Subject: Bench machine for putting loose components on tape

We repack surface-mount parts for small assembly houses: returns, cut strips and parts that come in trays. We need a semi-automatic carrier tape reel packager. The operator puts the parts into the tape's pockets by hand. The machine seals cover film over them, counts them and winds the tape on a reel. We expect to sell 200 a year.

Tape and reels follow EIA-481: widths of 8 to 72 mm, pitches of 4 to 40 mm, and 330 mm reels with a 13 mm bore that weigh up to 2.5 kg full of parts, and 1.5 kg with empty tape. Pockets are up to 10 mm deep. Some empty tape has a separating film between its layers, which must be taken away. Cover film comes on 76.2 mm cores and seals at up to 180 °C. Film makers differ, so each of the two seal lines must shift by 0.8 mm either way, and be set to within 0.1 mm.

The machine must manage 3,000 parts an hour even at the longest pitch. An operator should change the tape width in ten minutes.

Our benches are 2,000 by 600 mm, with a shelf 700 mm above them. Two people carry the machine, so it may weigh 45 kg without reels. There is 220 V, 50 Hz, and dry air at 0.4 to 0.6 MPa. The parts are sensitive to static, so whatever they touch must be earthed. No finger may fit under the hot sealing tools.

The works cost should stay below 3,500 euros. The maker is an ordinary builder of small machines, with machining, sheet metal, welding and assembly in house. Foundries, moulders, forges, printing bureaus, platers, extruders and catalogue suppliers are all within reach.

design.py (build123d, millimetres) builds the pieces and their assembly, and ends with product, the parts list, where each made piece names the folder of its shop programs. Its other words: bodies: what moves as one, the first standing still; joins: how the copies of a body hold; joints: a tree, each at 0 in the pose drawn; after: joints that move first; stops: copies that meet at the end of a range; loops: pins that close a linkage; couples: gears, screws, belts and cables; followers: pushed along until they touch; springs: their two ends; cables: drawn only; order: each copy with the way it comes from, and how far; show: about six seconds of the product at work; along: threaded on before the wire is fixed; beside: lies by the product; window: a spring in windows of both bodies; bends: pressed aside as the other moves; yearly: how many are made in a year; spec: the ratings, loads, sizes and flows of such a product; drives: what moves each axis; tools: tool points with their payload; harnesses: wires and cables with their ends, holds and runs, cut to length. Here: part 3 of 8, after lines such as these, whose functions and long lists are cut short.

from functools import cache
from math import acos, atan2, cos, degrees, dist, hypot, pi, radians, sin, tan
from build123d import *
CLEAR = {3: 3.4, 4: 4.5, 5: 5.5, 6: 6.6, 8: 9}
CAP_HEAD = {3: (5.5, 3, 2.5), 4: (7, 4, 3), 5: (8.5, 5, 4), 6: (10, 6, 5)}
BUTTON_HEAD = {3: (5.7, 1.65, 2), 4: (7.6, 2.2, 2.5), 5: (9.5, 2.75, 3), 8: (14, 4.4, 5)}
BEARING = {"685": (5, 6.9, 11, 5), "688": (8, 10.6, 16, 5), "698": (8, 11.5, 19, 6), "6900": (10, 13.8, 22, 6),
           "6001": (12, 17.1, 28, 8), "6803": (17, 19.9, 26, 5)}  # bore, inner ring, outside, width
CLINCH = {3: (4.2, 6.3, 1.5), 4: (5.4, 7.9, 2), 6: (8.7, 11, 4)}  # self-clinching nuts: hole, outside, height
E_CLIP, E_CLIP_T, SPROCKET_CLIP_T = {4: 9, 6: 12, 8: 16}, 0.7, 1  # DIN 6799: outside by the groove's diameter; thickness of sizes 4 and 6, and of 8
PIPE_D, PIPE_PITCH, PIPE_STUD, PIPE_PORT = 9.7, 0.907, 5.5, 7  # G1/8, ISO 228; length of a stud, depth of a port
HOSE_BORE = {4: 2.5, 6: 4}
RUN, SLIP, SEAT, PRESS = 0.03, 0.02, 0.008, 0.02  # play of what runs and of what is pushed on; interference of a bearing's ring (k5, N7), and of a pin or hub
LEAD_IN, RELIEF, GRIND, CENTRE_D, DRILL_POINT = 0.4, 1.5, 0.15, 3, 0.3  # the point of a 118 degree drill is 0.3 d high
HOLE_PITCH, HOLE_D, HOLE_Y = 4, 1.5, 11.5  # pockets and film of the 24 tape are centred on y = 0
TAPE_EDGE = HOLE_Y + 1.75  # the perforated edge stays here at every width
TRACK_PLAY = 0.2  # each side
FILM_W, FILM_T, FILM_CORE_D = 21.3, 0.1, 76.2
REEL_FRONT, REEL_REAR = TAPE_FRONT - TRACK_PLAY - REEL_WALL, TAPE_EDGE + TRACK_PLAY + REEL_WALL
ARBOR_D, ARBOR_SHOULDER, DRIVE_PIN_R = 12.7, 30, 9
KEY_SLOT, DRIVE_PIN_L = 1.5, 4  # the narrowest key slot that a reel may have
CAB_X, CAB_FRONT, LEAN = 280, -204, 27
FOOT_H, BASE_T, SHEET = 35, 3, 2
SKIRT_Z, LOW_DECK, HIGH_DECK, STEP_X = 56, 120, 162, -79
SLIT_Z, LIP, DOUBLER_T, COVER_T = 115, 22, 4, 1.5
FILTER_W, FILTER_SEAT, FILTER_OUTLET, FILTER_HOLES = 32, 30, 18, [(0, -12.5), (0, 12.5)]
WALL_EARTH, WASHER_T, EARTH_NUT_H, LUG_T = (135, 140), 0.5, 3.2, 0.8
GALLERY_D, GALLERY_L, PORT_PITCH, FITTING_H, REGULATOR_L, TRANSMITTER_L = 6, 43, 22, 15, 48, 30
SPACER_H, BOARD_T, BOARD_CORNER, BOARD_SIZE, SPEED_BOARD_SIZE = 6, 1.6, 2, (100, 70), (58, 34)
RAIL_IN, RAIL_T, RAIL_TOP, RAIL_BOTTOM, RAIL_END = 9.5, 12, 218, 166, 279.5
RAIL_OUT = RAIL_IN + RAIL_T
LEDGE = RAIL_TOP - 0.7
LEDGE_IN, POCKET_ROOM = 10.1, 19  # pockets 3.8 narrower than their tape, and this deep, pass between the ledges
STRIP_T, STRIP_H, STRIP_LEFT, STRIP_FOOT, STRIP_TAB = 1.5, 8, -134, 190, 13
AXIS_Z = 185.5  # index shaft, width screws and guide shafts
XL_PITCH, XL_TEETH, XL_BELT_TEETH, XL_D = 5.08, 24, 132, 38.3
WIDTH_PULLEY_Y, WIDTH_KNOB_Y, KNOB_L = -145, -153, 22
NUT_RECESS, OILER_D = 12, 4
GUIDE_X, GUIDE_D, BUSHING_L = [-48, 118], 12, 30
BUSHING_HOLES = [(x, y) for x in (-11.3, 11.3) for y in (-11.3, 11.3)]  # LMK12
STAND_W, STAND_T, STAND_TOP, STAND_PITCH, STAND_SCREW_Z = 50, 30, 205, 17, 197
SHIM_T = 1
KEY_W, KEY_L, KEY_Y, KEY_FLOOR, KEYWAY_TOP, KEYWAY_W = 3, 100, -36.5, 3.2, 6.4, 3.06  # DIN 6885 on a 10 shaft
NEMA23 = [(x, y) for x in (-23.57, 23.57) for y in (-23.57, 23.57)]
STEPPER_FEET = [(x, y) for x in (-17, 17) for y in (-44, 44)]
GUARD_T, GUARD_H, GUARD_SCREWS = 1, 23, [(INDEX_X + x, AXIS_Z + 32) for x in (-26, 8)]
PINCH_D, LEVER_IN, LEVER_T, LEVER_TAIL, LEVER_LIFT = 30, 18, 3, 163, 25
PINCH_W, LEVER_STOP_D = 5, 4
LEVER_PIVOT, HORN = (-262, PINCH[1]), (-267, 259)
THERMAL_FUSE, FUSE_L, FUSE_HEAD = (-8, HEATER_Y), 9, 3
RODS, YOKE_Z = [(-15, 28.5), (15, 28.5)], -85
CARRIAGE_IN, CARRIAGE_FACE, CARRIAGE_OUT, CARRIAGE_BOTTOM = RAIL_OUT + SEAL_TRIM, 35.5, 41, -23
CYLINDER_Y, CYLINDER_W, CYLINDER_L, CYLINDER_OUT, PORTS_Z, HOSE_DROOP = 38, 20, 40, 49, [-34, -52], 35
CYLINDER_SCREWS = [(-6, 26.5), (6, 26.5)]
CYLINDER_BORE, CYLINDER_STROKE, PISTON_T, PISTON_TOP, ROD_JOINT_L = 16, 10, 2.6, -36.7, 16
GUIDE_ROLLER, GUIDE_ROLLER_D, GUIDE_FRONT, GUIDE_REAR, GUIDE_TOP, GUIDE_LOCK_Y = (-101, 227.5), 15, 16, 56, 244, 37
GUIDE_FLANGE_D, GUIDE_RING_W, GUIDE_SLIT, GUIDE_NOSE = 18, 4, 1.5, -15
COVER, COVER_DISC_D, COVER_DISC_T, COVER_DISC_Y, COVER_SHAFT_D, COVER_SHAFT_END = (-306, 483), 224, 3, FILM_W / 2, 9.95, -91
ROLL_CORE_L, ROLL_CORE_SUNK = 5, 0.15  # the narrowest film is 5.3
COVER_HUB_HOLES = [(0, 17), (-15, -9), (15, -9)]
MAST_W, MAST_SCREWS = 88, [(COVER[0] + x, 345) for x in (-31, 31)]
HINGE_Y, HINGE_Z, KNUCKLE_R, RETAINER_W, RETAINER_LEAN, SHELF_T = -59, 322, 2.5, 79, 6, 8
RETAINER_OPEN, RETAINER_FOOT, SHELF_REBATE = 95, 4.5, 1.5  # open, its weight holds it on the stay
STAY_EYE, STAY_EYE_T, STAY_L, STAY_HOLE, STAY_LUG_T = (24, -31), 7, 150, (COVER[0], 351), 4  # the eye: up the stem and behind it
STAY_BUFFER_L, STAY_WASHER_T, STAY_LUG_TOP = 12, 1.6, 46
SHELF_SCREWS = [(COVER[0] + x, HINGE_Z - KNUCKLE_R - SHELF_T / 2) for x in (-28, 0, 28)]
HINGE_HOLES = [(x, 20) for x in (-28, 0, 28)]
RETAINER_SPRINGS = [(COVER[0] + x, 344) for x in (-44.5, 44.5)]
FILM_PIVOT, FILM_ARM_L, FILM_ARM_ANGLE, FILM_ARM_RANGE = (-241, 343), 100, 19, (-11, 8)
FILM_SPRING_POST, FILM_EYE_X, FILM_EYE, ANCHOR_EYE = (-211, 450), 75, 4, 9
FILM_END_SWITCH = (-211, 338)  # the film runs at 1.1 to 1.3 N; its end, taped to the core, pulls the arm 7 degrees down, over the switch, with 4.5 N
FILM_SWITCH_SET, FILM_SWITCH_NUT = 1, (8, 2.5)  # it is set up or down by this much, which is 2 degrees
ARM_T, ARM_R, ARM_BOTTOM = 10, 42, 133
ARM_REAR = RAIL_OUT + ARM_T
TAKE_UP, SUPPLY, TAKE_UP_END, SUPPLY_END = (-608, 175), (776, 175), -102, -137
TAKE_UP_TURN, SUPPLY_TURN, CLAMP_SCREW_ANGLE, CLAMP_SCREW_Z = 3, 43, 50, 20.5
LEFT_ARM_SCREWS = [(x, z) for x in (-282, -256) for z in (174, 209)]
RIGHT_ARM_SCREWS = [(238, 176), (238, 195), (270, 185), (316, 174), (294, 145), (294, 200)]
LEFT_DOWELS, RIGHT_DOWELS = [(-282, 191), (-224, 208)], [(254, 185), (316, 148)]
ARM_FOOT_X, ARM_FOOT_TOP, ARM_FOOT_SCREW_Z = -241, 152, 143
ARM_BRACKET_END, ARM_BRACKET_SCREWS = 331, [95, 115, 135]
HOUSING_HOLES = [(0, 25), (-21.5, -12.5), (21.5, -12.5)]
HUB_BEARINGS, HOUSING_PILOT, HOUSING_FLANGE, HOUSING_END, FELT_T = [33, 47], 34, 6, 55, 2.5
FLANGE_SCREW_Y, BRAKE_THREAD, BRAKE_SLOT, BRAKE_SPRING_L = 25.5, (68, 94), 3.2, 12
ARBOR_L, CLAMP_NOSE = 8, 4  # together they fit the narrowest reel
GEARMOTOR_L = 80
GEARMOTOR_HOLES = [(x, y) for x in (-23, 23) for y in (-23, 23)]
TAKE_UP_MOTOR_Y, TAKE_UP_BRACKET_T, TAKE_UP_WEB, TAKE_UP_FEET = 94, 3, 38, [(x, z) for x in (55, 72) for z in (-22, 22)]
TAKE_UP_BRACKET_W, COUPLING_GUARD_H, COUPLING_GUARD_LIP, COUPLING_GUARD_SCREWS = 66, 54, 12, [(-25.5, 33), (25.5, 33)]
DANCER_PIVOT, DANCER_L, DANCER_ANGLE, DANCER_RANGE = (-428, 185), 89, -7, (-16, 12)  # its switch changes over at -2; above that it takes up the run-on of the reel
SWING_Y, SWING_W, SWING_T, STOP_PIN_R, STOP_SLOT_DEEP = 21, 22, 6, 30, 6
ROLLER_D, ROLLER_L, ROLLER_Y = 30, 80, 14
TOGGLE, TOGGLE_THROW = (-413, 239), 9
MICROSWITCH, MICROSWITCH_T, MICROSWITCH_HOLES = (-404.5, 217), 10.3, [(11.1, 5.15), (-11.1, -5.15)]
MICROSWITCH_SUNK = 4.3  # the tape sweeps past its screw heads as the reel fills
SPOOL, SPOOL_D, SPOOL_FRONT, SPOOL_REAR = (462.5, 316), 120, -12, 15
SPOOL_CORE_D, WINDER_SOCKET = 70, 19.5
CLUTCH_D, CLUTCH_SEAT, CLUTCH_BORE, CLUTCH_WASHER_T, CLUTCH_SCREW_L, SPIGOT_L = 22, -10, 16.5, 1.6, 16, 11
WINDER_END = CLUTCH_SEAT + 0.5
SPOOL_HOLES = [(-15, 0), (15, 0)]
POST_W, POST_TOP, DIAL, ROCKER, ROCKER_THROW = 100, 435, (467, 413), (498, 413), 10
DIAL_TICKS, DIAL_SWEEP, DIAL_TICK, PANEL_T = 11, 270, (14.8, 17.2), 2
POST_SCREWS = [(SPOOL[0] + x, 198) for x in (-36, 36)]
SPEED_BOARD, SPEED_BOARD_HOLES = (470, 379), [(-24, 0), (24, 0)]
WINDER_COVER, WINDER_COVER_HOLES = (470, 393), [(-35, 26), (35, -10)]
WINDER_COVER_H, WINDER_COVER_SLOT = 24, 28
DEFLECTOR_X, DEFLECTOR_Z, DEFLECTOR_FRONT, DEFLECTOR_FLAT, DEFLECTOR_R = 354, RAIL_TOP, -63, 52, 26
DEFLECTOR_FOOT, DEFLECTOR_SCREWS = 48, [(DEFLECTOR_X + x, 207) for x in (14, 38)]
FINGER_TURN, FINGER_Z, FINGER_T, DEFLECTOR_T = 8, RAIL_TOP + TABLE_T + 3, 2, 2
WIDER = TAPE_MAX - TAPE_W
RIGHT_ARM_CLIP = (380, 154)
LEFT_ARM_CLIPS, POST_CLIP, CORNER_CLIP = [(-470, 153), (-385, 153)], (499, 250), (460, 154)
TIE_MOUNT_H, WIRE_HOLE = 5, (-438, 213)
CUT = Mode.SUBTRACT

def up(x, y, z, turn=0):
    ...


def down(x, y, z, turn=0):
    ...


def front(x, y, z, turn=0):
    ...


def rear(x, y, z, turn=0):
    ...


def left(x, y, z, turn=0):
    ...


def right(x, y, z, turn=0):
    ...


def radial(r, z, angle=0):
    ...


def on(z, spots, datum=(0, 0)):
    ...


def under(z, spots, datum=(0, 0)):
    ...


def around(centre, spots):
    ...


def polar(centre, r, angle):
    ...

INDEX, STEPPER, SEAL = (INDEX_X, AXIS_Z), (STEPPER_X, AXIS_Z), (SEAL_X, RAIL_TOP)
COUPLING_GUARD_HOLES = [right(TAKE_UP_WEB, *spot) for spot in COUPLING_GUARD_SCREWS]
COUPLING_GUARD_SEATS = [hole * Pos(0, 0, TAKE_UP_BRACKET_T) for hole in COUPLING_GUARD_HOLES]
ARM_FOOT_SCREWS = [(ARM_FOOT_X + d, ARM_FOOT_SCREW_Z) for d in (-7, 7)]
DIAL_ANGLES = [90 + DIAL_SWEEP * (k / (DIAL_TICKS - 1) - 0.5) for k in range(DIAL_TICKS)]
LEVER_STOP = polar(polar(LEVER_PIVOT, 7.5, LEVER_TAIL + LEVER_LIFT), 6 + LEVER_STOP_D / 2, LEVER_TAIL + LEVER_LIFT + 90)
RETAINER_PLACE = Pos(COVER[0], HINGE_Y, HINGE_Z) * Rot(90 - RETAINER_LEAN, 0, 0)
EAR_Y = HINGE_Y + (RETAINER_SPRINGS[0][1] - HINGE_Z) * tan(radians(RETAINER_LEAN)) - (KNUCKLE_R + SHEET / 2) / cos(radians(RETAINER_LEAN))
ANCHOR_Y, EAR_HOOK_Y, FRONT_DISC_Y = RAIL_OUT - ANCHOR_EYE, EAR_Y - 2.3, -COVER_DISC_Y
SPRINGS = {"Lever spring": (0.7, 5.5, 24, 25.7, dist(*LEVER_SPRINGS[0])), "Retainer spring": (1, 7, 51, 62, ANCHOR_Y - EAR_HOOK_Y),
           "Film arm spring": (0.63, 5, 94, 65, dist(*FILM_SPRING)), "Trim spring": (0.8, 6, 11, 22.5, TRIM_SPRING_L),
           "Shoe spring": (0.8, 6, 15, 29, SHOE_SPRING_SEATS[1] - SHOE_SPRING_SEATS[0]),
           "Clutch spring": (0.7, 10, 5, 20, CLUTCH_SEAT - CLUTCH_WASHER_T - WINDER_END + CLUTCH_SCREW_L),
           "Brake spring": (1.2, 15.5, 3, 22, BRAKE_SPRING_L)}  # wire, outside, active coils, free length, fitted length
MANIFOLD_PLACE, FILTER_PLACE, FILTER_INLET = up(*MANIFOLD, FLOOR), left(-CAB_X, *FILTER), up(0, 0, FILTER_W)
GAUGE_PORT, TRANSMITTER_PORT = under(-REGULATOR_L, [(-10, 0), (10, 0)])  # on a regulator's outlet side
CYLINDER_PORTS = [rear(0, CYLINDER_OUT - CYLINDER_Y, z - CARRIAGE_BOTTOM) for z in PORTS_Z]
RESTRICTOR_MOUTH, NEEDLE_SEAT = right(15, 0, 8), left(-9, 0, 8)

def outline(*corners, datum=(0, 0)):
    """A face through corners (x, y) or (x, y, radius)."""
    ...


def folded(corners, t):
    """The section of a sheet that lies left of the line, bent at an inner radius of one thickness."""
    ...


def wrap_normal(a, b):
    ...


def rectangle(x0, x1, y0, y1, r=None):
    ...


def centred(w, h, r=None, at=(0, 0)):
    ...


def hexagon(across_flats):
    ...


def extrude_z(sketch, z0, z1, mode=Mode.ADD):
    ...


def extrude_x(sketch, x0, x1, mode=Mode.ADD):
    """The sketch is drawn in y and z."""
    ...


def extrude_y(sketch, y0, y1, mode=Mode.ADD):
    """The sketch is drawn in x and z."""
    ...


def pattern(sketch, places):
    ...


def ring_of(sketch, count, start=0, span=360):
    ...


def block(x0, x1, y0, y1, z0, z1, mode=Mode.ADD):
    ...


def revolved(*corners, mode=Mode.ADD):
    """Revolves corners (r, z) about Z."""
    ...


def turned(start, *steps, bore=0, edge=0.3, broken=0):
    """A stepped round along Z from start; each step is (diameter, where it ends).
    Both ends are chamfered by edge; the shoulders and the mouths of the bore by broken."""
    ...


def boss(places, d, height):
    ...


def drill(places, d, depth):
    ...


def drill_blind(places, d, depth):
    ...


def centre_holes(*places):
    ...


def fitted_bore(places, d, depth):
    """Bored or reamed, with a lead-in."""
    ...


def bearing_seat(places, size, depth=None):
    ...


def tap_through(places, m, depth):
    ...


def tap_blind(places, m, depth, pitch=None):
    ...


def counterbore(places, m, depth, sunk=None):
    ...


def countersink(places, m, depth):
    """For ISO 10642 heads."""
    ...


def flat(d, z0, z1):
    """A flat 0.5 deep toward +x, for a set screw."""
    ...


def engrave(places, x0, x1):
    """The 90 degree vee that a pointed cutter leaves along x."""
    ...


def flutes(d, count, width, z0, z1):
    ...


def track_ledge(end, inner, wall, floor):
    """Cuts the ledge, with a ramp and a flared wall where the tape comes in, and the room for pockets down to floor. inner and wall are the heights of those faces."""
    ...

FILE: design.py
def make_guide_ring():
    """The front flange of either guide roller. It is slit, grips by its own spring, and is pushed up to the film's edge."""
    with BuildPart() as ring:
        turned(0, (GUIDE_FLANGE_D, GUIDE_RING_W), bore=GUIDE_ROLLER_D - 0.08, edge=0.2, broken=0.2)
        block(0, GUIDE_FLANGE_D, -GUIDE_SLIT / 2, GUIDE_SLIT / 2, 0, GUIDE_RING_W, CUT)
    return ring.part


def make_mast():
    with BuildPart() as mast:
        extrude_z(outline((-MAST_W / 2, -177, 3), (MAST_W / 2, -177, 3), (MAST_W / 2, MAST_W / 2, MAST_W / 2), (-MAST_W / 2, MAST_W / 2, MAST_W / 2)), 0, ARM_T)
        tap_through(on(ARM_T, MAST_SCREWS, COVER), 8, ARM_T)
        drill(on(ARM_T, SHELF_SCREWS, COVER) + on(ARM_T, COVER_HUB_HOLES), CLEAR[4], ARM_T)
        drill(on(ARM_T, [(0, 0)]), CLEAR[5], ARM_T)
        drill(on(ARM_T, [STAY_HOLE], COVER), 7.6, ARM_T)  # guides the stay, whose buffer stops on its rim
    return mast.part


def make_cover_hub():
    length = ARM_REAR - COVER_DISC_Y - COVER_DISC_T
    with BuildPart() as hub:
        turned(0, (48, length), bore=10, edge=0.5, broken=LEAD_IN)
        tap_through(on(length, COVER_HUB_HOLES), 4, length)
    return hub.part


def make_cover_shaft():
    with BuildPart() as shaft:
        turned(0, (COVER_SHAFT_D, ARM_REAR - COVER_SHAFT_END), edge=1)
        tap_blind(under(0, [(0, 0)]), 5, 12)
    return shaft.part


def make_rear_cover_disc():
    with BuildPart() as disc:
        turned(0, (COVER_DISC_D, COVER_DISC_T), bore=10.3, edge=0)
        countersink(on(COVER_DISC_T, COVER_HUB_HOLES), 4, COVER_DISC_T)
        tap_through(on(COVER_DISC_T, [FILM_SPRING_POST], COVER), 3, COVER_DISC_T)
    return disc.part


def make_front_cover_disc():
    with BuildPart() as disc:
        turned(0, (COVER_DISC_D, COVER_DISC_T), bore=10.3, edge=0)
    return disc.part


def make_roll_core():
    """One is pushed into the tube of a roll up to 9.3 wide, and one into each end of a wider one. They lie inside it,
    so that at every width the retainer presses the roll itself between the discs, which hold it in line, bear its sides and brake it."""
    with BuildPart() as core:
        turned(0, (FILM_CORE_D, ROLL_CORE_L), bore=10.1, edge=0.5, broken=0.3)
        drill(on(ROLL_CORE_L, [polar((0, 0), 22, 90 * k) for k in range(4)]), 18, ROLL_CORE_L)
    return core.part


def make_hinge_shelf():
    depth = RAIL_OUT - HINGE_Y
    with BuildPart() as shelf:
        block(-RETAINER_W / 2, RETAINER_W / 2, -KNUCKLE_R, depth, -SHELF_T, 0)
        block(-RETAINER_W / 2, RETAINER_W / 2, -KNUCKLE_R, 1, -SHELF_REBATE, 0, CUT)
        tap_through(on(0, HINGE_HOLES), 3, SHELF_T)
        tap_blind([rear(x - COVER[0], depth, -SHELF_T / 2) for x, _ in SHELF_SCREWS], 4, 12)
    return shelf.part


def make_stay_lug():
    """Welded to the back of the retainer. It holds the stay 31 from the hinge pin, so that a hand on the open flap loads the hinge only six-fold.
    It reaches no further from the pin than the stay's eye, and so swings under the front disc on the widest roll."""
    x, y = STAY_EYE
    with BuildPart() as lug:
        extrude_z(outline((x - 6, KNUCKLE_R), (x - 6, y - 7, 5), (x + 4, y - 7, 6), (STAY_LUG_TOP, KNUCKLE_R - 8, 6), (STAY_LUG_TOP, KNUCKLE_R)), 0, STAY_LUG_T)
        tap_through(on(STAY_LUG_T, [STAY_EYE]), 5, STAY_LUG_T)
    return lug.part


def make_retainer():
    """Its origin lies on the hinge pin; y runs up the stem."""
    own = lambda y, z: tuple((RETAINER_PLACE.inverse() * Pos(COVER[0], y, z)).position)[1:]
    pad_y, bar, half, notch = FRONT_DISC_Y - COVER_DISC_T, 149, 90.5, 25
    line = [(bar, KNUCKLE_R), (162, KNUCKLE_R), own(pad_y, 495), own(pad_y, 518)]
    part_way = tuple(Vector(*line[1]) + (Vector(*line[2]) - Vector(*line[1])) * 0.5)[:2]
    with BuildPart() as retainer:
        extrude_x(folded(line, SHEET), notch, half)
        tips = [e for e in retainer.edges().filter_by(GeomType.LINE) if abs(e.length - SHEET) < 1e-4]
        fillet([e for e in tips if e.center().Y > bar + 1 or e.center().X > notch + 1], 8)
        mirror(about=Plane.YZ)
        extrude_x(folded([*line[:2], part_way], SHEET), -notch, notch)
        block(-RETAINER_W / 2, RETAINER_W / 2, RETAINER_FOOT, bar, KNUCKLE_R, KNUCKLE_R + SHEET)
        ears = [(x - COVER[0], own(EAR_Y, z)[0]) for x, z in RETAINER_SPRINGS]
        extrude_z(centred(2 * ears[1][0] + 6.5, 7, 3, (0, ears[0][1])), KNUCKLE_R, KNUCKLE_R + SHEET)
        drill(on(KNUCKLE_R + SHEET, [notch for ear in ears for notch in around(ear, [(0, -3), (0, 3)])]), 2.4, SHEET)  # for the springs' hooks
        extrude_z(rectangle(-7, 7, 152, 200, 7), -40, 10, CUT)
    return retainer.part


def swing_arm(length):
    """An arm on a 698 bearing, with a stop pin and a roller's axle."""
    half = SWING_W / 2
    with BuildSketch() as shape:
        add(outline((0, -half), (length + half, -half, half), (length + half, half, half), (0, half)))
        Circle(13)
        fillet(shape.vertices().filter_by(lambda corner: 0 < corner.X < half), 12)
    extrude_z(shape.sketch, 0, SWING_T)
    bearing_seat(on(SWING_T, [(0, 0)]), "698")
    drill(on(SWING_T, [(STOP_PIN_R, 0)]), 3 - PRESS, SWING_T)
    countersink(under(0, [(length, 0)]), 5, SWING_T)


def make_film_arm():
    with BuildPart() as arm:
        swing_arm(FILM_ARM_L)
        tap_blind([rear(FILM_EYE_X, SWING_W / 2, SWING_T / 2)], 3, 7)
    return arm.part


def make_dancer_arm():
    with BuildPart() as arm:
        swing_arm(DANCER_L)
        drill(on(SWING_T, [(64, 6)]), 3, SWING_T)
    return arm.part


def make_roller_axle():
    with BuildPart() as axle:
        turned(-1, (10.4, 0), (8 - SEAT, ROLLER_L), edge=0.2)
        tap_blind([down(0, 0, -1), up(0, 0, ROLLER_L)], 5, 12)
    return axle.part


def make_roller():
    with BuildPart() as roller:
        turned(0, (ROLLER_D, ROLLER_L), bore=13, edge=1)
        fitted_bore([down(0, 0, 0), up(0, 0, ROLLER_L)], 16 - 2 * PRESS, 5)  # bearings 688, tighter in acetal
    return roller.part


# ======== Arms and reel spindles
def hub_seat():
    fitted_bore(under(0, [(0, 0)]), HOUSING_PILOT, ARM_T)
    tap_through(on(ARM_T, HOUSING_HOLES), 4, ARM_T)


def make_left_arm():
    with BuildPart() as arm:
        extrude_z(outline((TAKE_UP[0], ARM_BOTTOM), (-215, ARM_BOTTOM, 2), (-215, 222, 6), (-204, 222, 2), (-204, 359, 4), (-357, 359, 4),
                          (-357, 263, 42), polar(TAKE_UP, ARM_R, 100), datum=TAKE_UP), 0, ARM_T)
        boss(on(0, [(0, 0)]), 2 * ARM_R, ARM_T)
        hub_seat()
        face, back = (lambda spots: on(ARM_T, spots, TAKE_UP)), (lambda spots: under(0, spots, TAKE_UP))
        counterbore(back(LEFT_ARM_SCREWS), 5, ARM_T)
        counterbore(back([LEVER_PIVOT]), 4, ARM_T)
        drill(face([INDEX]), 18, ARM_T)
        drill(face(LEFT_DOWELS), 4 + SLIP, ARM_T)
        drill(face([LEVER_STOP]), LEVER_STOP_D - PRESS, ARM_T)
        drill(face(MAST_SCREWS), CLEAR[8], ARM_T)
        drill(face(SHELF_SCREWS), CLEAR[4], ARM_T)
        drill(face([STAY_HOLE]), 11, ARM_T)
        drill(face([TOGGLE]), 6.2, ARM_T)
        drill(back([TOGGLE]), 18, ARM_T - 3)
        tap_through(face([DANCER_PIVOT, FILM_PIVOT]), 6, ARM_T)
        tap_through(face(ARM_FOOT_SCREWS + around(TAKE_UP, TAKE_UP_FEET)), 5, ARM_T)
        switch = (FILM_END_SWITCH[0] - TAKE_UP[0], FILM_END_SWITCH[1] - TAKE_UP[1])
        extrude_z(centred(5.2, 5.2 + 2 * FILM_SWITCH_SET, 2.6, switch), 0, ARM_T, CUT)
        extrude_z(centred(FILM_SWITCH_NUT[0] + 0.3, 9.6 + 2 * FILM_SWITCH_SET, 2, switch), ARM_T - FILM_SWITCH_NUT[1], ARM_T, CUT)  # keeps its nut from turning
        tap_through(face(around(STEPPER, STEPPER_FEET) + RETAINER_SPRINGS), 4, ARM_T)
        extrude_z(outline(*[(*corner, 3.5) for corner in around(MICROSWITCH, [(-41, -12), (17, -12), (17, 11), (-41, 11)])], datum=TAKE_UP),
                  ARM_T - MICROSWITCH_SUNK, ARM_T, CUT)  # for the dancer's switch
        tap_through(face(around(MICROSWITCH, MICROSWITCH_HOLES) + GUARD_SCREWS + [HORN]), 3, ARM_T)
        tap_blind(back(LEFT_ARM_CLIPS), 3, 6.5)
        drill(face([WIRE_HOLE]), 6.6, ARM_T)
        for pivot, angle, (low, high) in ((DANCER_PIVOT, DANCER_ANGLE, DANCER_RANGE), (FILM_PIVOT, FILM_ARM_ANGLE, FILM_ARM_RANGE)):
            spare = degrees(0.5 / STOP_PIN_R)
            with BuildSketch(Plane.XY.offset(ARM_T)):  # the stop pin's slot
                with BuildLine():
                    arc = CenterArc((pivot[0] - TAKE_UP[0], pivot[1] - TAKE_UP[1]), STOP_PIN_R, angle + low + spare, high - low - 2 * spare)
                SlotArc(arc, 4)
            extrude(amount=-STOP_SLOT_DEEP, mode=CUT)
    return arm.part


def make_arm_foot():
    with BuildPart() as foot:
        block(-STAND_W / 2, STAND_W / 2, SHIM_T, ARM_FOOT_TOP - LOW_DECK, 0, STAND_T)
        counterbore(under(0, ARM_FOOT_SCREWS, (ARM_FOOT_X, LOW_DECK)), 5, STAND_T, 9)
        tap_blind([front(x, SHIM_T, STAND_T / 2) for x in (-STAND_PITCH, STAND_PITCH)], 5, 12)
    return foot.part


def make_right_arm():
    end, top = SUPPLY[0] + ARM_R, SUPPLY[1] + ARM_R
    with BuildPart() as arm:
        extrude_z(outline((284, ARM_BOTTOM, 2), (end, ARM_BOTTOM, ARM_R), (end, top, ARM_R), (287, top, 2), (287, 204, 6), (228, 204, 2),
                          (228, RAIL_BOTTOM, 2), (284, RAIL_BOTTOM, 6), datum=SUPPLY), 0, ARM_T)
        hub_seat()
        drill(on(ARM_T, RIGHT_ARM_SCREWS, SUPPLY), CLEAR[5], ARM_T)
        drill(on(ARM_T, RIGHT_DOWELS, SUPPLY), 4 + SLIP, ARM_T)
        counterbore(on(ARM_T, POST_SCREWS, SUPPLY), 6, ARM_T)
        tap_through(on(ARM_T, DEFLECTOR_SCREWS, SUPPLY), 4, ARM_T)
        tap_through(on(ARM_T, [RIGHT_ARM_CLIP], SUPPLY), 3, ARM_T)
        tap_blind(under(0, [CORNER_CLIP], SUPPLY), 3, 6.5)
    return arm.part

def make_arm_bracket():
    """Ties the right arm to the cabinet's side, and leads the tape into the track."""
    datum = (CAB_X, AXIS_Z)
    with BuildPart() as bracket:
        extrude_z(outline((CAB_X, 85), (306, 85), (ARM_BRACKET_END, ARM_BOTTOM), (ARM_BRACKET_END, RAIL_TOP), (CAB_X, RAIL_TOP), datum=datum), 0, RAIL_T)
        track_ledge(ARM_BRACKET_END - CAB_X, RAIL_T, RAIL_OUT - TAPE_EDGE - TRACK_PLAY, LEDGE - POCKET_ROOM)
        tap_through(on(RAIL_T, RIGHT_ARM_SCREWS[3:], datum), 5, RAIL_T)
        drill(on(RAIL_T, RIGHT_DOWELS[1:], datum), 4 - PRESS, RAIL_T)
        tap_blind([left(0, z - AXIS_Z, RAIL_T / 2) for z in ARM_BRACKET_SCREWS], 5, 12)
    return bracket.part


def make_bearing_housing():
    end = HOUSING_END - ARM_REAR
    with BuildPart() as housing:
        turned(-2, (HOUSING_PILOT - RUN, 0), (60, HOUSING_FLANGE), (40, end), bore=24, broken=0.3)
        bearing_seat(under(-2, [(0, 0)]), "6001", HUB_BEARINGS[0] + 10 - ARM_REAR)
        bearing_seat(on(end, [(0, 0)]), "6001")
        drill(on(HOUSING_FLANGE, [(x, -y) for x, y in HOUSING_HOLES]), CLEAR[4], HOUSING_FLANGE)
    return housing.part


def make_take_up_spindle():
    with BuildPart() as spindle:
        turned(TAKE_UP_END, (ARBOR_D, ARBOR_SHOULDER), (16, HUB_BEARINGS[0]), (12 - SLIP, 69), edge=1, broken=0.3)  # reel arbor, EIA-481
        flat(ARBOR_D, FLANGE_SCREW_Y - 3.5, FLANGE_SCREW_Y + 3.5)
        flat(12, 58, 69)
        centre_holes(down(0, 0, TAKE_UP_END))
    return spindle.part


def make_supply_spindle():
    neck, end = BRAKE_THREAD
    with BuildPart() as spindle:
        turned(SUPPLY_END, (9.9, REEL_REAR - ARBOR_L), (ARBOR_D, ARBOR_SHOULDER), (16, HUB_BEARINGS[0]), (12 - SLIP, HOUSING_END), (11.9, neck), (6.2, neck + 2.5), (8, end),
               edge=1, broken=0.3)  # reel arbor, EIA-481
        flat(ARBOR_D, FLANGE_SCREW_Y - 3.5, FLANGE_SCREW_Y + 3.5)
        drill([radial(6, HOUSING_END + 7)], 3 - PRESS, 12)
        centre_holes(down(0, 0, SUPPLY_END), up(0, 0, end))
    return spindle.part


def make_reel_flange():
    with BuildPart() as flange:
        turned(0, (110, 5), (26, ARBOR_SHOULDER - REEL_REAR), bore=ARBOR_D + RUN, edge=0.5, broken=0.5)
        tap_through([radial(13, FLANGE_SCREW_Y - REEL_REAR)], 4, 10)
        drill_blind(under(0, [(-DRIVE_PIN_R, 0)]), 2 - PRESS, 5)
    return flange.part


def make_take_up_collar():
    with BuildPart() as collar:
        turned(0, (50, 20), bore=ARBOR_D + 0.1, edge=1, broken=0.5)
        tap_through([radial(25, 11, 180)], 6, 22)
    return collar.part


def make_supply_clamp():
    """Its nose is the front half of the arbor, and centres a reel of any width."""
    with BuildPart() as clamp:
        revolved((5, 0), (57.5, 0, 1), (57.5, 6, 2), (22.5, 6, 2), (22.5, 26, 2), (5.4, 26), (5, 25.6))
        revolved((5, 0), (5, -CLAMP_NOSE), (ARBOR_D / 2 - 0.5, -CLAMP_NOSE), (ARBOR_D / 2, 1 - CLAMP_NOSE), (ARBOR_D / 2, 0))  # reel arbor, EIA-481
        tap_through([radial(22.5, CLAMP_SCREW_Z, CLAMP_SCREW_ANGLE)], 5, 20)
    return clamp.part


def make_brake_felt():
    with BuildPart() as felt:
        turned(0, (40, FELT_T), bore=29, edge=0)  # squeezed to 2
    return felt.part


def make_brake_disc():
    with BuildPart() as disc:
        turned(0, (40, 3), (22, 8), bore=12, broken=0.3)
        block(-12, 12, -1.55, 1.55, BRAKE_SLOT, 8, CUT)
    return disc.part


def make_take_up_bracket():
    high, half, t = TAKE_UP_MOTOR_Y - ARM_REAR, TAKE_UP_BRACKET_W / 2, TAKE_UP_BRACKET_T
    with BuildPart() as bracket:
        extrude_y(folded([(-half, high - t), (TAKE_UP_WEB, high - t), (TAKE_UP_WEB, 0), (81, 0)], t), -half, half)
        drill(on(high, [(0, 0)]), 30.3, t)
        drill(on(high, GEARMOTOR_HOLES), CLEAR[5], t)
        drill(on(t, TAKE_UP_FEET), 6, t)
        drill(COUPLING_GUARD_SEATS, 4, t)
    return bracket.part


def make_coupling_guard():
    """Slides over the coupling from the end of the arm; its lips pass the bearing housing and are screwed to the bracket's web."""
    half, t = TAKE_UP_BRACKET_W / 2, COVER_T
    side = lambda way, inset: [(TAKE_UP_WEB - inset, way * (half - COUPLING_GUARD_LIP)), (TAKE_UP_WEB - inset, way * (half - inset), 2 * t - inset),
                               (inset - half, way * (half - inset), half - inset)]
    with BuildPart() as guard:
        extrude_z(outline(*side(1, 0), *side(-1, 0)[::-1], *side(-1, t), *side(1, t)[::-1]), 1, COUPLING_GUARD_H)
        block(TAKE_UP_WEB - 3 * t, TAKE_UP_WEB, -half, half, 0, 2 * HOUSING_FLANGE, CUT)
        drill(COUPLING_GUARD_HOLES, CLINCH[3][0], t)
    return guard.part


# ======== Interleaf winder
def make_winder_post():
    top = POST_TOP - SPOOL[1]
    dial, rocker = around((-SPOOL[0], -SPOOL[1]), [DIAL, ROCKER])
    with BuildPart() as post:
        extrude_z(rectangle(-POST_W / 2, POST_W / 2, -146, top, 9), 0, ARM_T)
        drill(on(ARM_T, [(0, 0)]), 30.1, ARM_T)
        countersink(on(ARM_T, GEARMOTOR_HOLES), 5, ARM_T)
        tap_through(on(ARM_T, POST_SCREWS, SPOOL), 6, ARM_T)
        extrude_z(rectangle(dial[0] - 12, rocker[0] + 10, dial[1] - 16, dial[1] + 12, 3.5), 0, ARM_T - PANEL_T, CUT)
        drill(on(ARM_T, [dial]), 7.2, ARM_T)
        extrude_z(centred(13, 19.2, 1.5, rocker), 0, ARM_T, CUT)
        engrave([up(*dial, ARM_T, angle) for angle in DIAL_ANGLES], *DIAL_TICK)
        tap_blind(under(0, around(SPEED_BOARD, SPEED_BOARD_HOLES) + around(WINDER_COVER, WINDER_COVER_HOLES) + [POST_CLIP], SPOOL), 3, 6.5)
    return post.part


def make_winder_spindle():
    with BuildPart() as spindle:
        turned(WINDER_END, (12 - RUN, SPOOL_REAR + SHEET), (CLUTCH_D, 38), edge=0.8, broken=0.3)
        fitted_bore(on(38, [(0, 0)]), 8, WINDER_SOCKET - 0.5)
        drill_blind(on(38, [(0, 0)]), 7.8, WINDER_SOCKET)
        tap_through([radial(CLUTCH_D / 2, 26)], 4, CLUTCH_D / 2)
        tap_blind(under(WINDER_END, [(0, 0)]), 6, 13)
    return spindle.part


def make_clutch_felt():
    """Drives the spool with about 17 N mm, which is 0.5 N on the interleaf: too little to turn the braked supply reel, so it slips while the tape stands."""
    with BuildPart() as felt:
        turned(0, (CLUTCH_D, SHEET), bore=12.5, edge=0)
    return felt.part


def spool_core(length):
    """Runs free on the spindle, between the felt and the clutch spring's washer; its spigot carries the cap."""
    turned(0, (SPOOL_CORE_D, length), (CLUTCH_D - 0.1, length + SPIGOT_L), bore=12.1, edge=0.5)
    drill(on(length + SPIGOT_L, [(0, 0)]), CLUTCH_BORE, length + SPIGOT_L - SPOOL_REAR + CLUTCH_SEAT)
    tap_blind(under(0, [(y, x) for x, y in SPOOL_HOLES]), 3, 10)
    drill_blind(on(length, SPOOL_HOLES), 6.5, 3)


def make_spool_core():
    with BuildPart() as core:
        spool_core(SPOOL_REAR - SPOOL_FRONT)
    return core.part


def make_wide_spool_core():
    with BuildPart() as core:
        spool_core(SPOOL_REAR - SPOOL_FRONT + WIDER)
    return core.part


def make_spool_disc():
    with BuildPart() as disc:
        turned(0, (SPOOL_D, SHEET), bore=CLUTCH_D + 1, edge=0)
        drill(on(SHEET, SPOOL_HOLES), CLEAR[3], SHEET)
    return disc.part


def make_spool_cap():
    with BuildPart() as cap:
        turned(0, (76, 12), bore=13.5, edge=1, broken=LEAD_IN)
        fitted_bore(under(0, [(0, 0)]), CLUTCH_D, SPIGOT_L - SHEET + 0.5)
        tap_through(on(12, SPOOL_HOLES), 3, 12)
        tap_through([radial(38, 6, -90)], 5, 38)
        drill_blind([radial(38, 6, -90)], CLEAR[5], 15)
    return cap.part


def make_speed_board():
    with BuildPart() as board:
        extrude_z(centred(*SPEED_BOARD_SIZE, BOARD_CORNER), 0, BOARD_T)
        drill(on(BOARD_T, SPEED_BOARD_HOLES), 3.2, BOARD_T)
    return board.part


def make_winder_cover():
    channel = lambda half: folded([(-half, 0), (-half, WINDER_COVER_H), (half, WINDER_COVER_H), (half, 0)], GUARD_T)
    with BuildPart() as cover:
        extrude_x(channel(33), -40, 40)
        extrude_y(channel(41.5), -31.5, 31.5)
        drill(on(WINDER_COVER_H + GUARD_T, [(x, -y) for x, y in WINDER_COVER_HOLES]), CLEAR[3], GUARD_T)
        extrude_y(centred(14, 38, 5, (WINDER_COVER_SLOT, 0)), 32, 35, CUT)  # cable entry
    return cover.part


def make_deflector():
    """Holds the incoming tape down. Its origin is the left rear corner of its underside."""
    r, t, curl, depth = DEFLECTOR_R, DEFLECTOR_T, 120, RAIL_OUT - DEFLECTOR_FRONT
    with BuildPart() as deflector:
        block(0, DEFLECTOR_FLAT, -depth, -2.5 * t, 0, t)
        revolve(deflector.faces().sort_by(Axis.X)[-1], Axis((DEFLECTOR_FLAT, 0, r + t), (0, -1, 0)), curl)
        extrude_x(folded([(-3 * t, 0), (-t, 0), (-t, -42)], t), 0, DEFLECTOR_FOOT)
        drill([rear(x - DEFLECTOR_X, 0, z - DEFLECTOR_Z) for x, z in DEFLECTOR_SCREWS], CLEAR[4], t)
    return deflector.part


def make_spring(name):
    """One that pulls has a hook at each end, and is measured to the middle of their wire."""
    wire, outside, _, free, fitted = SPRINGS[name]
    r = (outside - wire) / 2 if fitted > free else 0
    with BuildPart() as spring:
        turned(2 * r, (outside, fitted - 2 * r), bore=outside - 2 * wire, edge=0)
        for tip, way in ((0, 1), (fitted, -1)) if r else ():
            with BuildLine(Plane.XZ) as hook:
                Line((-r, tip + way * (2 * r + wire)), (-r, tip + way * r))
                ThreePointArc((-r, tip + way * r), (0, tip), (r, tip + way * r))
            with BuildSketch(hook.line ^ 0):
                Circle(0.49 * wire)
            sweep(path=hook.line)
        block(-outside, outside, -outside, outside, 0, fitted, Mode.INTERSECT)
    return spring.part


# ======== Standard parts
def make_cap_screw(m, length):
    d, high, key = CAP_HEAD[m]
    with BuildPart() as screw:
        turned(-length, (m, 0), (d, high), edge=0.1 * m)
        extrude_z(hexagon(key), 0.45 * high, high, CUT)
    return screw.part


def make_button_screw(m, length):
    d, high, key = BUTTON_HEAD[m]
    with BuildPart() as screw:
        revolved((0, -length), (0.4 * m, -length), (m / 2, 0.1 * m - length), (m / 2, 0), (d / 2, 0), (d / 2, 0.2 * high), (0.32 * d, high, 0.25 * d), (0, high))
        extrude_z(hexagon(key), 0.4 * high, high, CUT)
    return screw.part


def make_countersunk_screw(m, length):
    with BuildPart() as screw:
        revolved((0, -length), (0.4 * m, -length), (m / 2, 0.1 * m - length), (m / 2, -0.62 * m), (1.12 * m, 0), (0, 0))
        extrude_z(hexagon(BUTTON_HEAD[m][2]), -0.44 * m, 0, CUT)
    return screw.part


def make_set_screw(m, length):
    with BuildPart() as screw:
        turned(-length, (m, 0), edge=0.12 * m)
        extrude_z(hexagon(m / 2), -m / 2, 0, CUT)
    return screw.part


def make_nut(bore, across_flats, high):
    with BuildPart() as nut:
        extrude_z(hexagon(across_flats), 0, high)
        drill(on(high, [(0, 0)]), bore, high)
    return nut.part


def make_round(d, length, bore=0, edge=0):
    """Dowels, ground shafts, bushes, washers, spacers and rolls of tape."""
    with BuildPart() as piece:
        turned(0, (d, length), bore=bore, edge=edge)
    return piece.part


def make_inner_ring(size):
    bore, ring, _, width = BEARING[size]
    with BuildPart() as inner:
        turned(0, (ring, width), bore=bore, edge=0, broken=0.2)
    return inner.part


def make_outer_ring(size):
    _, ring, outside, width = BEARING[size]
    with BuildPart() as outer:
        turned(0, (outside, width), bore=ring + 0.1, edge=0)
        drill([down(0, 0, 0), up(0, 0, width)], 0.6 * outside + 0.4 * ring, 0.3)
    return outer.part


def make_bearing(size):
    bore, _, outside, width = BEARING[size]
    with BuildPart() as bearing:
        turned(0, (outside, width), bore=bore, edge=0, broken=0.2)
    return bearing.part


def make_clinch_nut(m):
    hole, outside, high = CLINCH[m]
    with BuildPart() as nut:
        turned(-0.9, (hole, 0), (outside, high), bore=m, edge=0)
    return nut.part


def make_knurled_nut():
    with BuildPart() as nut:
        turned(0, (16, 10.4), (32, 18.4), bore=8, edge=0)
    return nut.part


def make_feather_key():
    with BuildPart() as key:
        extrude_x(centred(KEY_W, KEY_L, KEY_W / 2), 0, KEY_W)
    return key.part


def make_e_clip(groove, t=E_CLIP_T):
    """DIN 6799; it opens toward +x."""
    outside = E_CLIP[groove]
    with BuildPart() as clip:
        turned(0, (outside, t), bore=groove, edge=0)
        extrude_z(outline((0, -0.42 * groove), (outside, -0.5 * groove), (outside, 0.5 * groove), (0, 0.42 * groove)), 0, t, CUT)
        drill(on(t, [polar((0, 0), 0.45 * groove, way * 125) for way in (-1, 1)]), groove / 2, t)
    return clip.part


def make_toothed_washer(m=4):
    """DIN 6797 A, pressed flat."""
    with BuildPart() as washer:
        turned(0, (2 * m, WASHER_T), bore=m + 0.3, edge=0)
        extrude_z(ring_of(rectangle(m - 1.1, m + 1, -0.6, 0.6), 8), 0, WASHER_T, CUT)
    return washer.part


def make_ball_oiler():
    with BuildPart() as oiler:
        turned(-OILER_D, (OILER_D, 0), edge=0.3)
        drill(on(0, [(0, 0)]), 2, 0.8)
        with Locations((0, 0, -1.3)):
            Sphere(1.2)
        drill(under(-OILER_D, [(0, 0)]), 2.4, 1.2)
    return oiler.part


def make_shoulder_screw():
    with BuildPart() as screw:
        turned(-9, (6, 0), (8, 6.5), (11, 7.8), edge=0.3)
        extrude_z(hexagon(3), 5, 7.8, CUT)
    return screw.part


def make_strip_screw():
    with BuildPart() as screw:
        turned(-6, (4, 0), (5.5, 2 * STRIP_T + 0.1), (8.5, 2 * STRIP_T + 2.5))  # DIN 923
        block(-5, 5, -0.5, 0.5, 2 * STRIP_T + 1.3, 6, CUT)
    return screw.part


def make_strip_bolt():
    """Its square neck stands in the strips' slots."""
    with BuildPart() as bolt:
        turned(-25, (5, 0))  # DIN 603
        extrude_z(centred(5.4, 5.4, 0.5), -3.5, 0)
        revolved((0, 0), (6.5, 0), (6.5, 0.6), (3, 3, 6), (0, 3))
    return bolt.part


def make_strip_nut():
    with BuildPart() as nut:
        turned(0, (10, 6.5), (20, 11.5), bore=5)  # DIN 466
    return nut.part


def make_stay_rod():
    """An eye bolt along x, its eye about z."""
    with BuildPart() as rod:
        turned(-STAY_EYE_T / 2, (14, STAY_EYE_T / 2), edge=1)  # DIN 444
        boss([right(0, 0, 0)], 6, STAY_L)
        drill(on(STAY_EYE_T / 2, [(0, 0)]), 6 + RUN, STAY_EYE_T)
    return rod.part


def make_stay_screw():
    with BuildPart() as screw:
        turned(-9.5, (5, 0), (6 - SLIP, STAY_EYE_T + 1), (10, STAY_EYE_T + 5.5))  # ISO 7379
        extrude_z(hexagon(3), STAY_EYE_T + 3, STAY_EYE_T + 5.5, CUT)
    return screw.part


def make_lock_nut():
    with BuildPart() as nut:
        extrude_z(hexagon(10), 0, 5.2)  # ISO 7040
        turned(5.2, (9.4, 7))
        drill(on(7, [(0, 0)]), 6, 7)
    return nut.part


def make_drive_pin():
    with BuildPart() as pin:
        turned(-DRIVE_PIN_L, (KEY_SLOT - 0.1, 0), (2, DRIVE_PIN_L), edge=0.2)
    return pin.part


def make_clutch_screw():
    """ISO 7379."""
    with BuildPart() as screw:
        turned(-11, (6, 0), (8, CLUTCH_SCREW_L), (13, CLUTCH_SCREW_L + 5.5), edge=0.5)
        extrude_z(hexagon(4), CLUTCH_SCREW_L + 2.2, CLUTCH_SCREW_L + 5.5, CUT)
    return screw.part


def make_spring_post():
    with BuildPart() as post:
        turned(-3, (3, 0), (5, 1), (3, 9.5), (5, 11), edge=0.2)
        block(-3, 3, -0.3, 0.3, 10.2, 11, CUT)
    return post.part


def make_spring_anchor():
    with BuildPart() as anchor:
        turned(-8, (4, 0), (7, 6), (3, ANCHOR_EYE + 2), edge=0.3)
        drill([radial(2, ANCHOR_EYE, 90)], 1.6, 4)
    return anchor.part


def make_spring_eye():
    with BuildPart() as eye:
        turned(-6, (3, 0), (5, 1.5), (2, FILM_EYE + 1.4), edge=0.2)
        drill([radial(2, FILM_EYE)], 1.2, 4)
    return eye.part


def make_thumb_screw():
    with BuildPart() as screw:
        turned(0, (5, 13.5), (15, 33), (18, 40), edge=0.6)
        flutes(18, 24, 1.2, 33, 40)
    return screw.part


def make_clamp_lever():
    """Its origin is the tip of the stud."""
    with BuildPart() as lever:
        turned(0, (6, 29), (12, 33), (14, 53), edge=0.5)
        extrude_y(outline((-3, 43), (-3, 52), (-42, 64, 3), (-42, 55, 3)), -4.5, 4.5)
    return lever.part


def make_hinge_leaf(fixed):
    """A butt hinge along x; the fixed leaf carries the pin."""
    knuckle, leaf = RETAINER_W / 5, 1.2
    with BuildPart() as hinge:
        for k in range(0 if fixed else 1, 5, 2):
            x = -RETAINER_W / 2 + k * knuckle + 0.1
            boss([right(x, 0, 0)], 2 * KNUCKLE_R, knuckle - 0.2)
            z = -KNUCKLE_R if fixed else KNUCKLE_R - leaf
            block(x, x + knuckle - 0.2, 0, 3, z, z + leaf)
        block(-RETAINER_W / 2, RETAINER_W / 2, 3, 26 if fixed else 17, z, z + leaf)
        if fixed:
            boss([right(-RETAINER_W / 2 - 1, 0, 0)], 2.5, RETAINER_W + 2)
            drill(on(0, HINGE_HOLES), CLEAR[3], 3)
        else:
            drill([right(RETAINER_W / 2, 0, 0)], 2.6, RETAINER_W)
    return hinge.part


def make_foot():
    with BuildPart() as foot:
        revolved((0, 0), (16, 0, 2), (20, FOOT_H), (3, FOOT_H), (3, FOOT_H + 8), (0, FOOT_H + 8))
    return foot.part


def make_knob():
    with BuildPart() as knob:
        revolved((4, 0), (20.5, 0, 1), (20.5, KNOB_L, 2), (16.5, KNOB_L), (16.5, KNOB_L - 1), (0, KNOB_L - 1), (0, 18), (4, 18))
        tap_through([radial(20.5, 9)], 4, 20)
    return knob.part


# ======== Bought drive parts
def toothed_pulley(d, teeth, groove, deep, width, flange_d, flange_t):
    """Its middle lies on z = 0."""
    turned(-width / 2 - flange_t, (flange_d, -width / 2), (d, width / 2), (flange_d, width / 2 + flange_t))
    gap = outline((d / 2 - deep, -groove * 0.3), (d / 2, -groove / 2), (d / 2, groove / 2), (d / 2 - deep, groove * 0.3))
    extrude_z(ring_of(gap, teeth, 180 / teeth), -width / 2, width / 2, CUT)


def make_width_pulley():
    with BuildPart() as pulley:
        toothed_pulley(XL_D, XL_TEETH, 2.8, 1.6, 11, 44, 1.5)
        drill(on(7, [(0, 0)]), 8, 14)
        tap_through([radial(XL_D / 2, 0)], 4, 18)
    return pulley.part


def make_index_pulley(d, teeth, bore):
    with BuildPart() as pulley:
        toothed_pulley(d, teeth, 1.9, 1.2, 10, d + 4, 1)
        boss(on(6, [(0, 0)]), bore + 11, 8)
        drill(on(14, [(0, 0)]), bore, 20)
        tap_through([radial(bore / 2 + 5.5, 10)], 4, 7)
    return pulley.part


def make_belt(d0, d1, centres, width, pitch):
    """Round pulleys of d0 at the origin and d1 along x."""
    back, high = 1, pitch * 0.25 if pitch > 3 else 1.1
    n = wrap_normal((0, 0, d0 / 2), (centres, 0, d1 / 2))
    with BuildPart() as belt:
        for off, mode in ((back, Mode.ADD), (0, CUT)):
            r0, r1 = d0 / 2 + off, d1 / 2 + off
            a, b = n * r0, Vector(centres, 0) + n * r1
            with BuildSketch():
                with BuildLine():
                    Line(a, b)
                    ThreePointArc(b, (centres + r1, 0), (b.X, -b.Y))
                    Line((b.X, -b.Y), (a.X, -a.Y))
                    ThreePointArc((a.X, -a.Y), (-r0, 0), a)
                make_face()
            extrude(amount=width / 2, both=True, mode=mode)
        tooth = outline((-0.28 * pitch, 0.3), (-0.14 * pitch, -high), (0.14 * pitch, -high), (0.28 * pitch, 0.3))
        span = Pos(n * (d0 / 2)) * Rot(0, 0, degrees(atan2(-n.X, n.Y)))
        places = [span * Pos(9 + pitch * k, 0) for k in range(int((centres - 18) / pitch) + 1)]
        extrude_z(pattern(tooth, places + [Rot(180, 0, 0) * place for place in places]), -width / 2, width / 2)
    return belt.part


def make_ball_bushing():
    with BuildPart() as bushing:
        extrude_z(centred(32, 32, 4), 0, 6)
        boss(on(0, [(0, 0)]), 21, BUSHING_L)
        drill(on(BUSHING_L, [(0, 0)]), GUIDE_D + 0.03, BUSHING_L)
        drill(on(6, BUSHING_HOLES), CLEAR[4], 6)
    return bushing.part


def make_stop_collar():
    with BuildPart() as collar:
        turned(0, (22, 8), bore=GUIDE_D)
        tap_through([radial(11, 4, 90)], 4, 8)
    return collar.part


def make_pinch_hub():
    half = PINCH_W / 2
    with BuildPart() as hub:
        turned(-half, (14, 1 - half), (10, half - 1), (14, half), (9, LEVER_IN - HOLE_Y), bore=3, edge=0)
    return hub.part


def make_pinch_tyre(grooved):
    """The rear one has a groove that clears the sprocket's pins."""
    half = PINCH_W / 2
    with BuildPart() as tyre:
        turned(-half, *[(PINCH_D, -0.9), (PINCH_D - 3.4, 0.9)] * grooved, (PINCH_D, half), bore=10.06, edge=0.4)
        drill([down(0, 0, -half), up(0, 0, half)], 14.2, 1.05)
    return tyre.part


def make_stepper():
    with BuildPart() as motor:
        extrude_z(centred(56.4, 56.4, 4), -56, 0)
        extrude_z(pattern(centred(20, 20, 4), [Pos(x * 1.22, y * 1.22) for x, y in NEMA23]), -56, -5, CUT)
        boss(on(0, [(0, 0)]), 38.1, 1.6)
        drill(on(0, NEMA23), 5, 5)
        drill(on(1.6, [(0, 0)]), 6.4, 21.6)
    return motor.part


def make_motor_shaft(d, length):
    with BuildPart() as shaft:
        turned(-19.9, (d, length))
        flat(d, 3, length)
    return shaft.part


def gearmotor_section(size):
    a, b = size / 2, size / 2 - 19
    return outline(*[(*c, 7) for c in ((a, -b), (a, b), (b, a), (-b, a), (-a, b), (-a, -b), (-b, -a), (b, -a))])


def make_gearmotor():
    with BuildPart() as motor:
        extrude_z(gearmotor_section(78), -GEARMOTOR_L, 0)
        extrude_z(gearmotor_section(80), -GEARMOTOR_L, 6 - GEARMOTOR_L)  # the end cover
        fillet(motor.edges().group_by(Axis.Z)[0], 2)
        flutes(84, 4, 8, -GEARMOTOR_L, 0)
        boss(on(0, [(0, 0)]), 30, 2)
        drill(on(0, GEARMOTOR_HOLES), 5, 12)
        drill(on(2, [(0, 0)]), 8.05, 22)
    return motor.part


def make_slip_clutch():
    """The half on the take-up spindle. It starts and stops the reel softly, and limits the pull to 2 to 6 N if the dancer is held down."""
    with BuildPart() as clutch:
        turned(0, (25, 20), bore=12)
        drill(on(20, [(0, 0)]), 16 + 2 * RUN, 6)
        tap_through([radial(12.5, 5)], 4, 10)
    return clutch.part


def make_slip_clutch_hub():
    with BuildPart() as hub:
        turned(14.5, (16, 20), (25, 30), bore=8)
        tap_through([radial(12.5, 25)], 4, 10)
    return hub.part


# ======== Bought air parts and heaters
def push_in_socket(places, hose_d, depth):
    """Takes a hose, and goes on at the hose's bore."""
    drill(places, hose_d, 2 * hose_d)
    drill(places, HOSE_BORE[hose_d], depth)


def make_cylinder():
    """Its rod points to -z; its origin is the middle of the bore on the top face."""
    top = PISTON_TOP - CARRIAGE_BOTTOM
    with BuildPart() as cylinder:
        extrude_z(rectangle(-CYLINDER_W / 2, CYLINDER_W / 2, 23 - CYLINDER_Y, CYLINDER_OUT - CYLINDER_Y, 1), -CYLINDER_L, 0)
        drill(on(0, CYLINDER_SCREWS, (0, CYLINDER_Y)), CLEAR[3], CYLINDER_L)
        drill(on(top, [(0, 0)]), CYLINDER_BORE, PISTON_T + CYLINDER_STROKE)
        drill(on(top + 4.5, [(0, 0)]), 10, PISTON_T + CYLINDER_STROKE + 9)
        drill(under(-CYLINDER_L, [(0, 0)]), 6 + 2 * RUN, CYLINDER_L / 2)
        tap_through(CYLINDER_PORTS, 5, 4.5)
        drill(CYLINDER_PORTS, HOSE_BORE[4], 8)
    return cylinder.part


def make_piston_rod():
    top = PISTON_TOP - YOKE_Z - ROD_JOINT_L
    with BuildPart() as rod:
        turned(-8, (4, 0), (6, top - PISTON_T), (CYLINDER_BORE - 2 * RUN, top))
    return rod.part


def make_restrictor():
    """An elbow with its hose toward +x and its needle toward -x."""
    with BuildPart() as elbow:
        turned(-3.5, (5, 0), (8, 3), (10, 13))
        boss([right(-9, 0, 8)], 9, 24)
        push_in_socket([RESTRICTOR_MOUTH], 4, 17)
        drill(under(-3.5, [(0, 0)]), 2, 11.5)
        tap_through([NEEDLE_SEAT], 3, 7)
    return elbow.part


def make_restrictor_needle():
    """With its lock nut and knurled head."""
    with BuildPart() as needle:
        turned(-7.5, (1, -5), (3, 5), (7, 9))
        extrude_z(hexagon(7), 0, 2)
        flutes(7, 12, 0.8, 5, 9)
    return needle.part


def make_heater():
    with BuildPart() as heater:
        turned(-2, (5, 0), (5.98, 50))
    return heater.part


def make_thermocouple():
    with BuildPart() as probe:
        turned(-8, (4, 0), (6, 17), (5, 38), (7, 44), edge=0.4)
        extrude_z(hexagon(7), 17, 21)
    return probe.part


def make_thermal_fuse():
    with BuildPart() as fuse:
        turned(-FUSE_L, (5, FUSE_HEAD), edge=0.5)
        extrude_z(hexagon(7), 0, FUSE_HEAD)
    return fuse.part


def make_fibre_head():
    with BuildPart() as head:
        turned(-1.8, (4, 16), (3, 24), edge=0.2)
        extrude_z(hexagon(7), 0, 2.4)
    return head.part


def make_regulator():
    with BuildPart() as regulator:
        extrude_z(centred(40, 40, 6), -REGULATOR_L, 0)
        boss(on(0, [(0, 0)]), 30, 9)
        drill(on(9, [(0, 0)]), 10.1, 12)
        boss([rear(0, -34, -32)], 12, 68)
        boss(under(-32, [(0, -27), (0, 27)]), 11, 20)
        push_in_socket(under(-52, [(0, -27), (0, 27)]), 6, 20)
        drill([rear(0, 30, -32)], 5, 60)
        drill([right(12, 0, -32)], 3, 24)
        tap_through([GAUGE_PORT, TRANSMITTER_PORT], PIPE_D, PIPE_PORT)
        drill([GAUGE_PORT, TRANSMITTER_PORT], HOSE_BORE[4], REGULATOR_L - 32)
    return regulator.part


def make_regulator_knob():
    with BuildPart() as knob:
        revolved((0, -12), (5, -12), (5, 0), (14, 0), (14, 10), (13.4, 10), (13, 31, 2.5), (0, 31))
        flutes(27, 10, 3, 0, 31)
    return knob.part


def make_air_filter():
    """Hangs on the left side; z points away from the wall and x upward."""
    half = FILTER_W / 2
    with BuildPart() as unit:
        extrude_x(rectangle(-half, half, 0, FILTER_W, 2), -10, 10)
        revolve(outline((-10, 0), (-10, 14), (-42, 14, 13), (-42, 0)).moved(Pos(0, 0, half)), Axis((0, 0, half), (1, 0, 0)))
        boss([down(0, 0, 0)], 12, FILTER_OUTLET)
        push_in_socket([down(0, 0, -FILTER_OUTLET)], 6, FILTER_OUTLET + half)
        tap_through([FILTER_INLET], PIPE_D, PIPE_PORT)
        drill([FILTER_INLET], GALLERY_D, half + 3)
        drill(under(0, FILTER_HOLES), CLEAR[3], FILTER_W)
        drill(on(FILTER_W, FILTER_HOLES), 8, FILTER_W - FILTER_SEAT)
    return unit.part
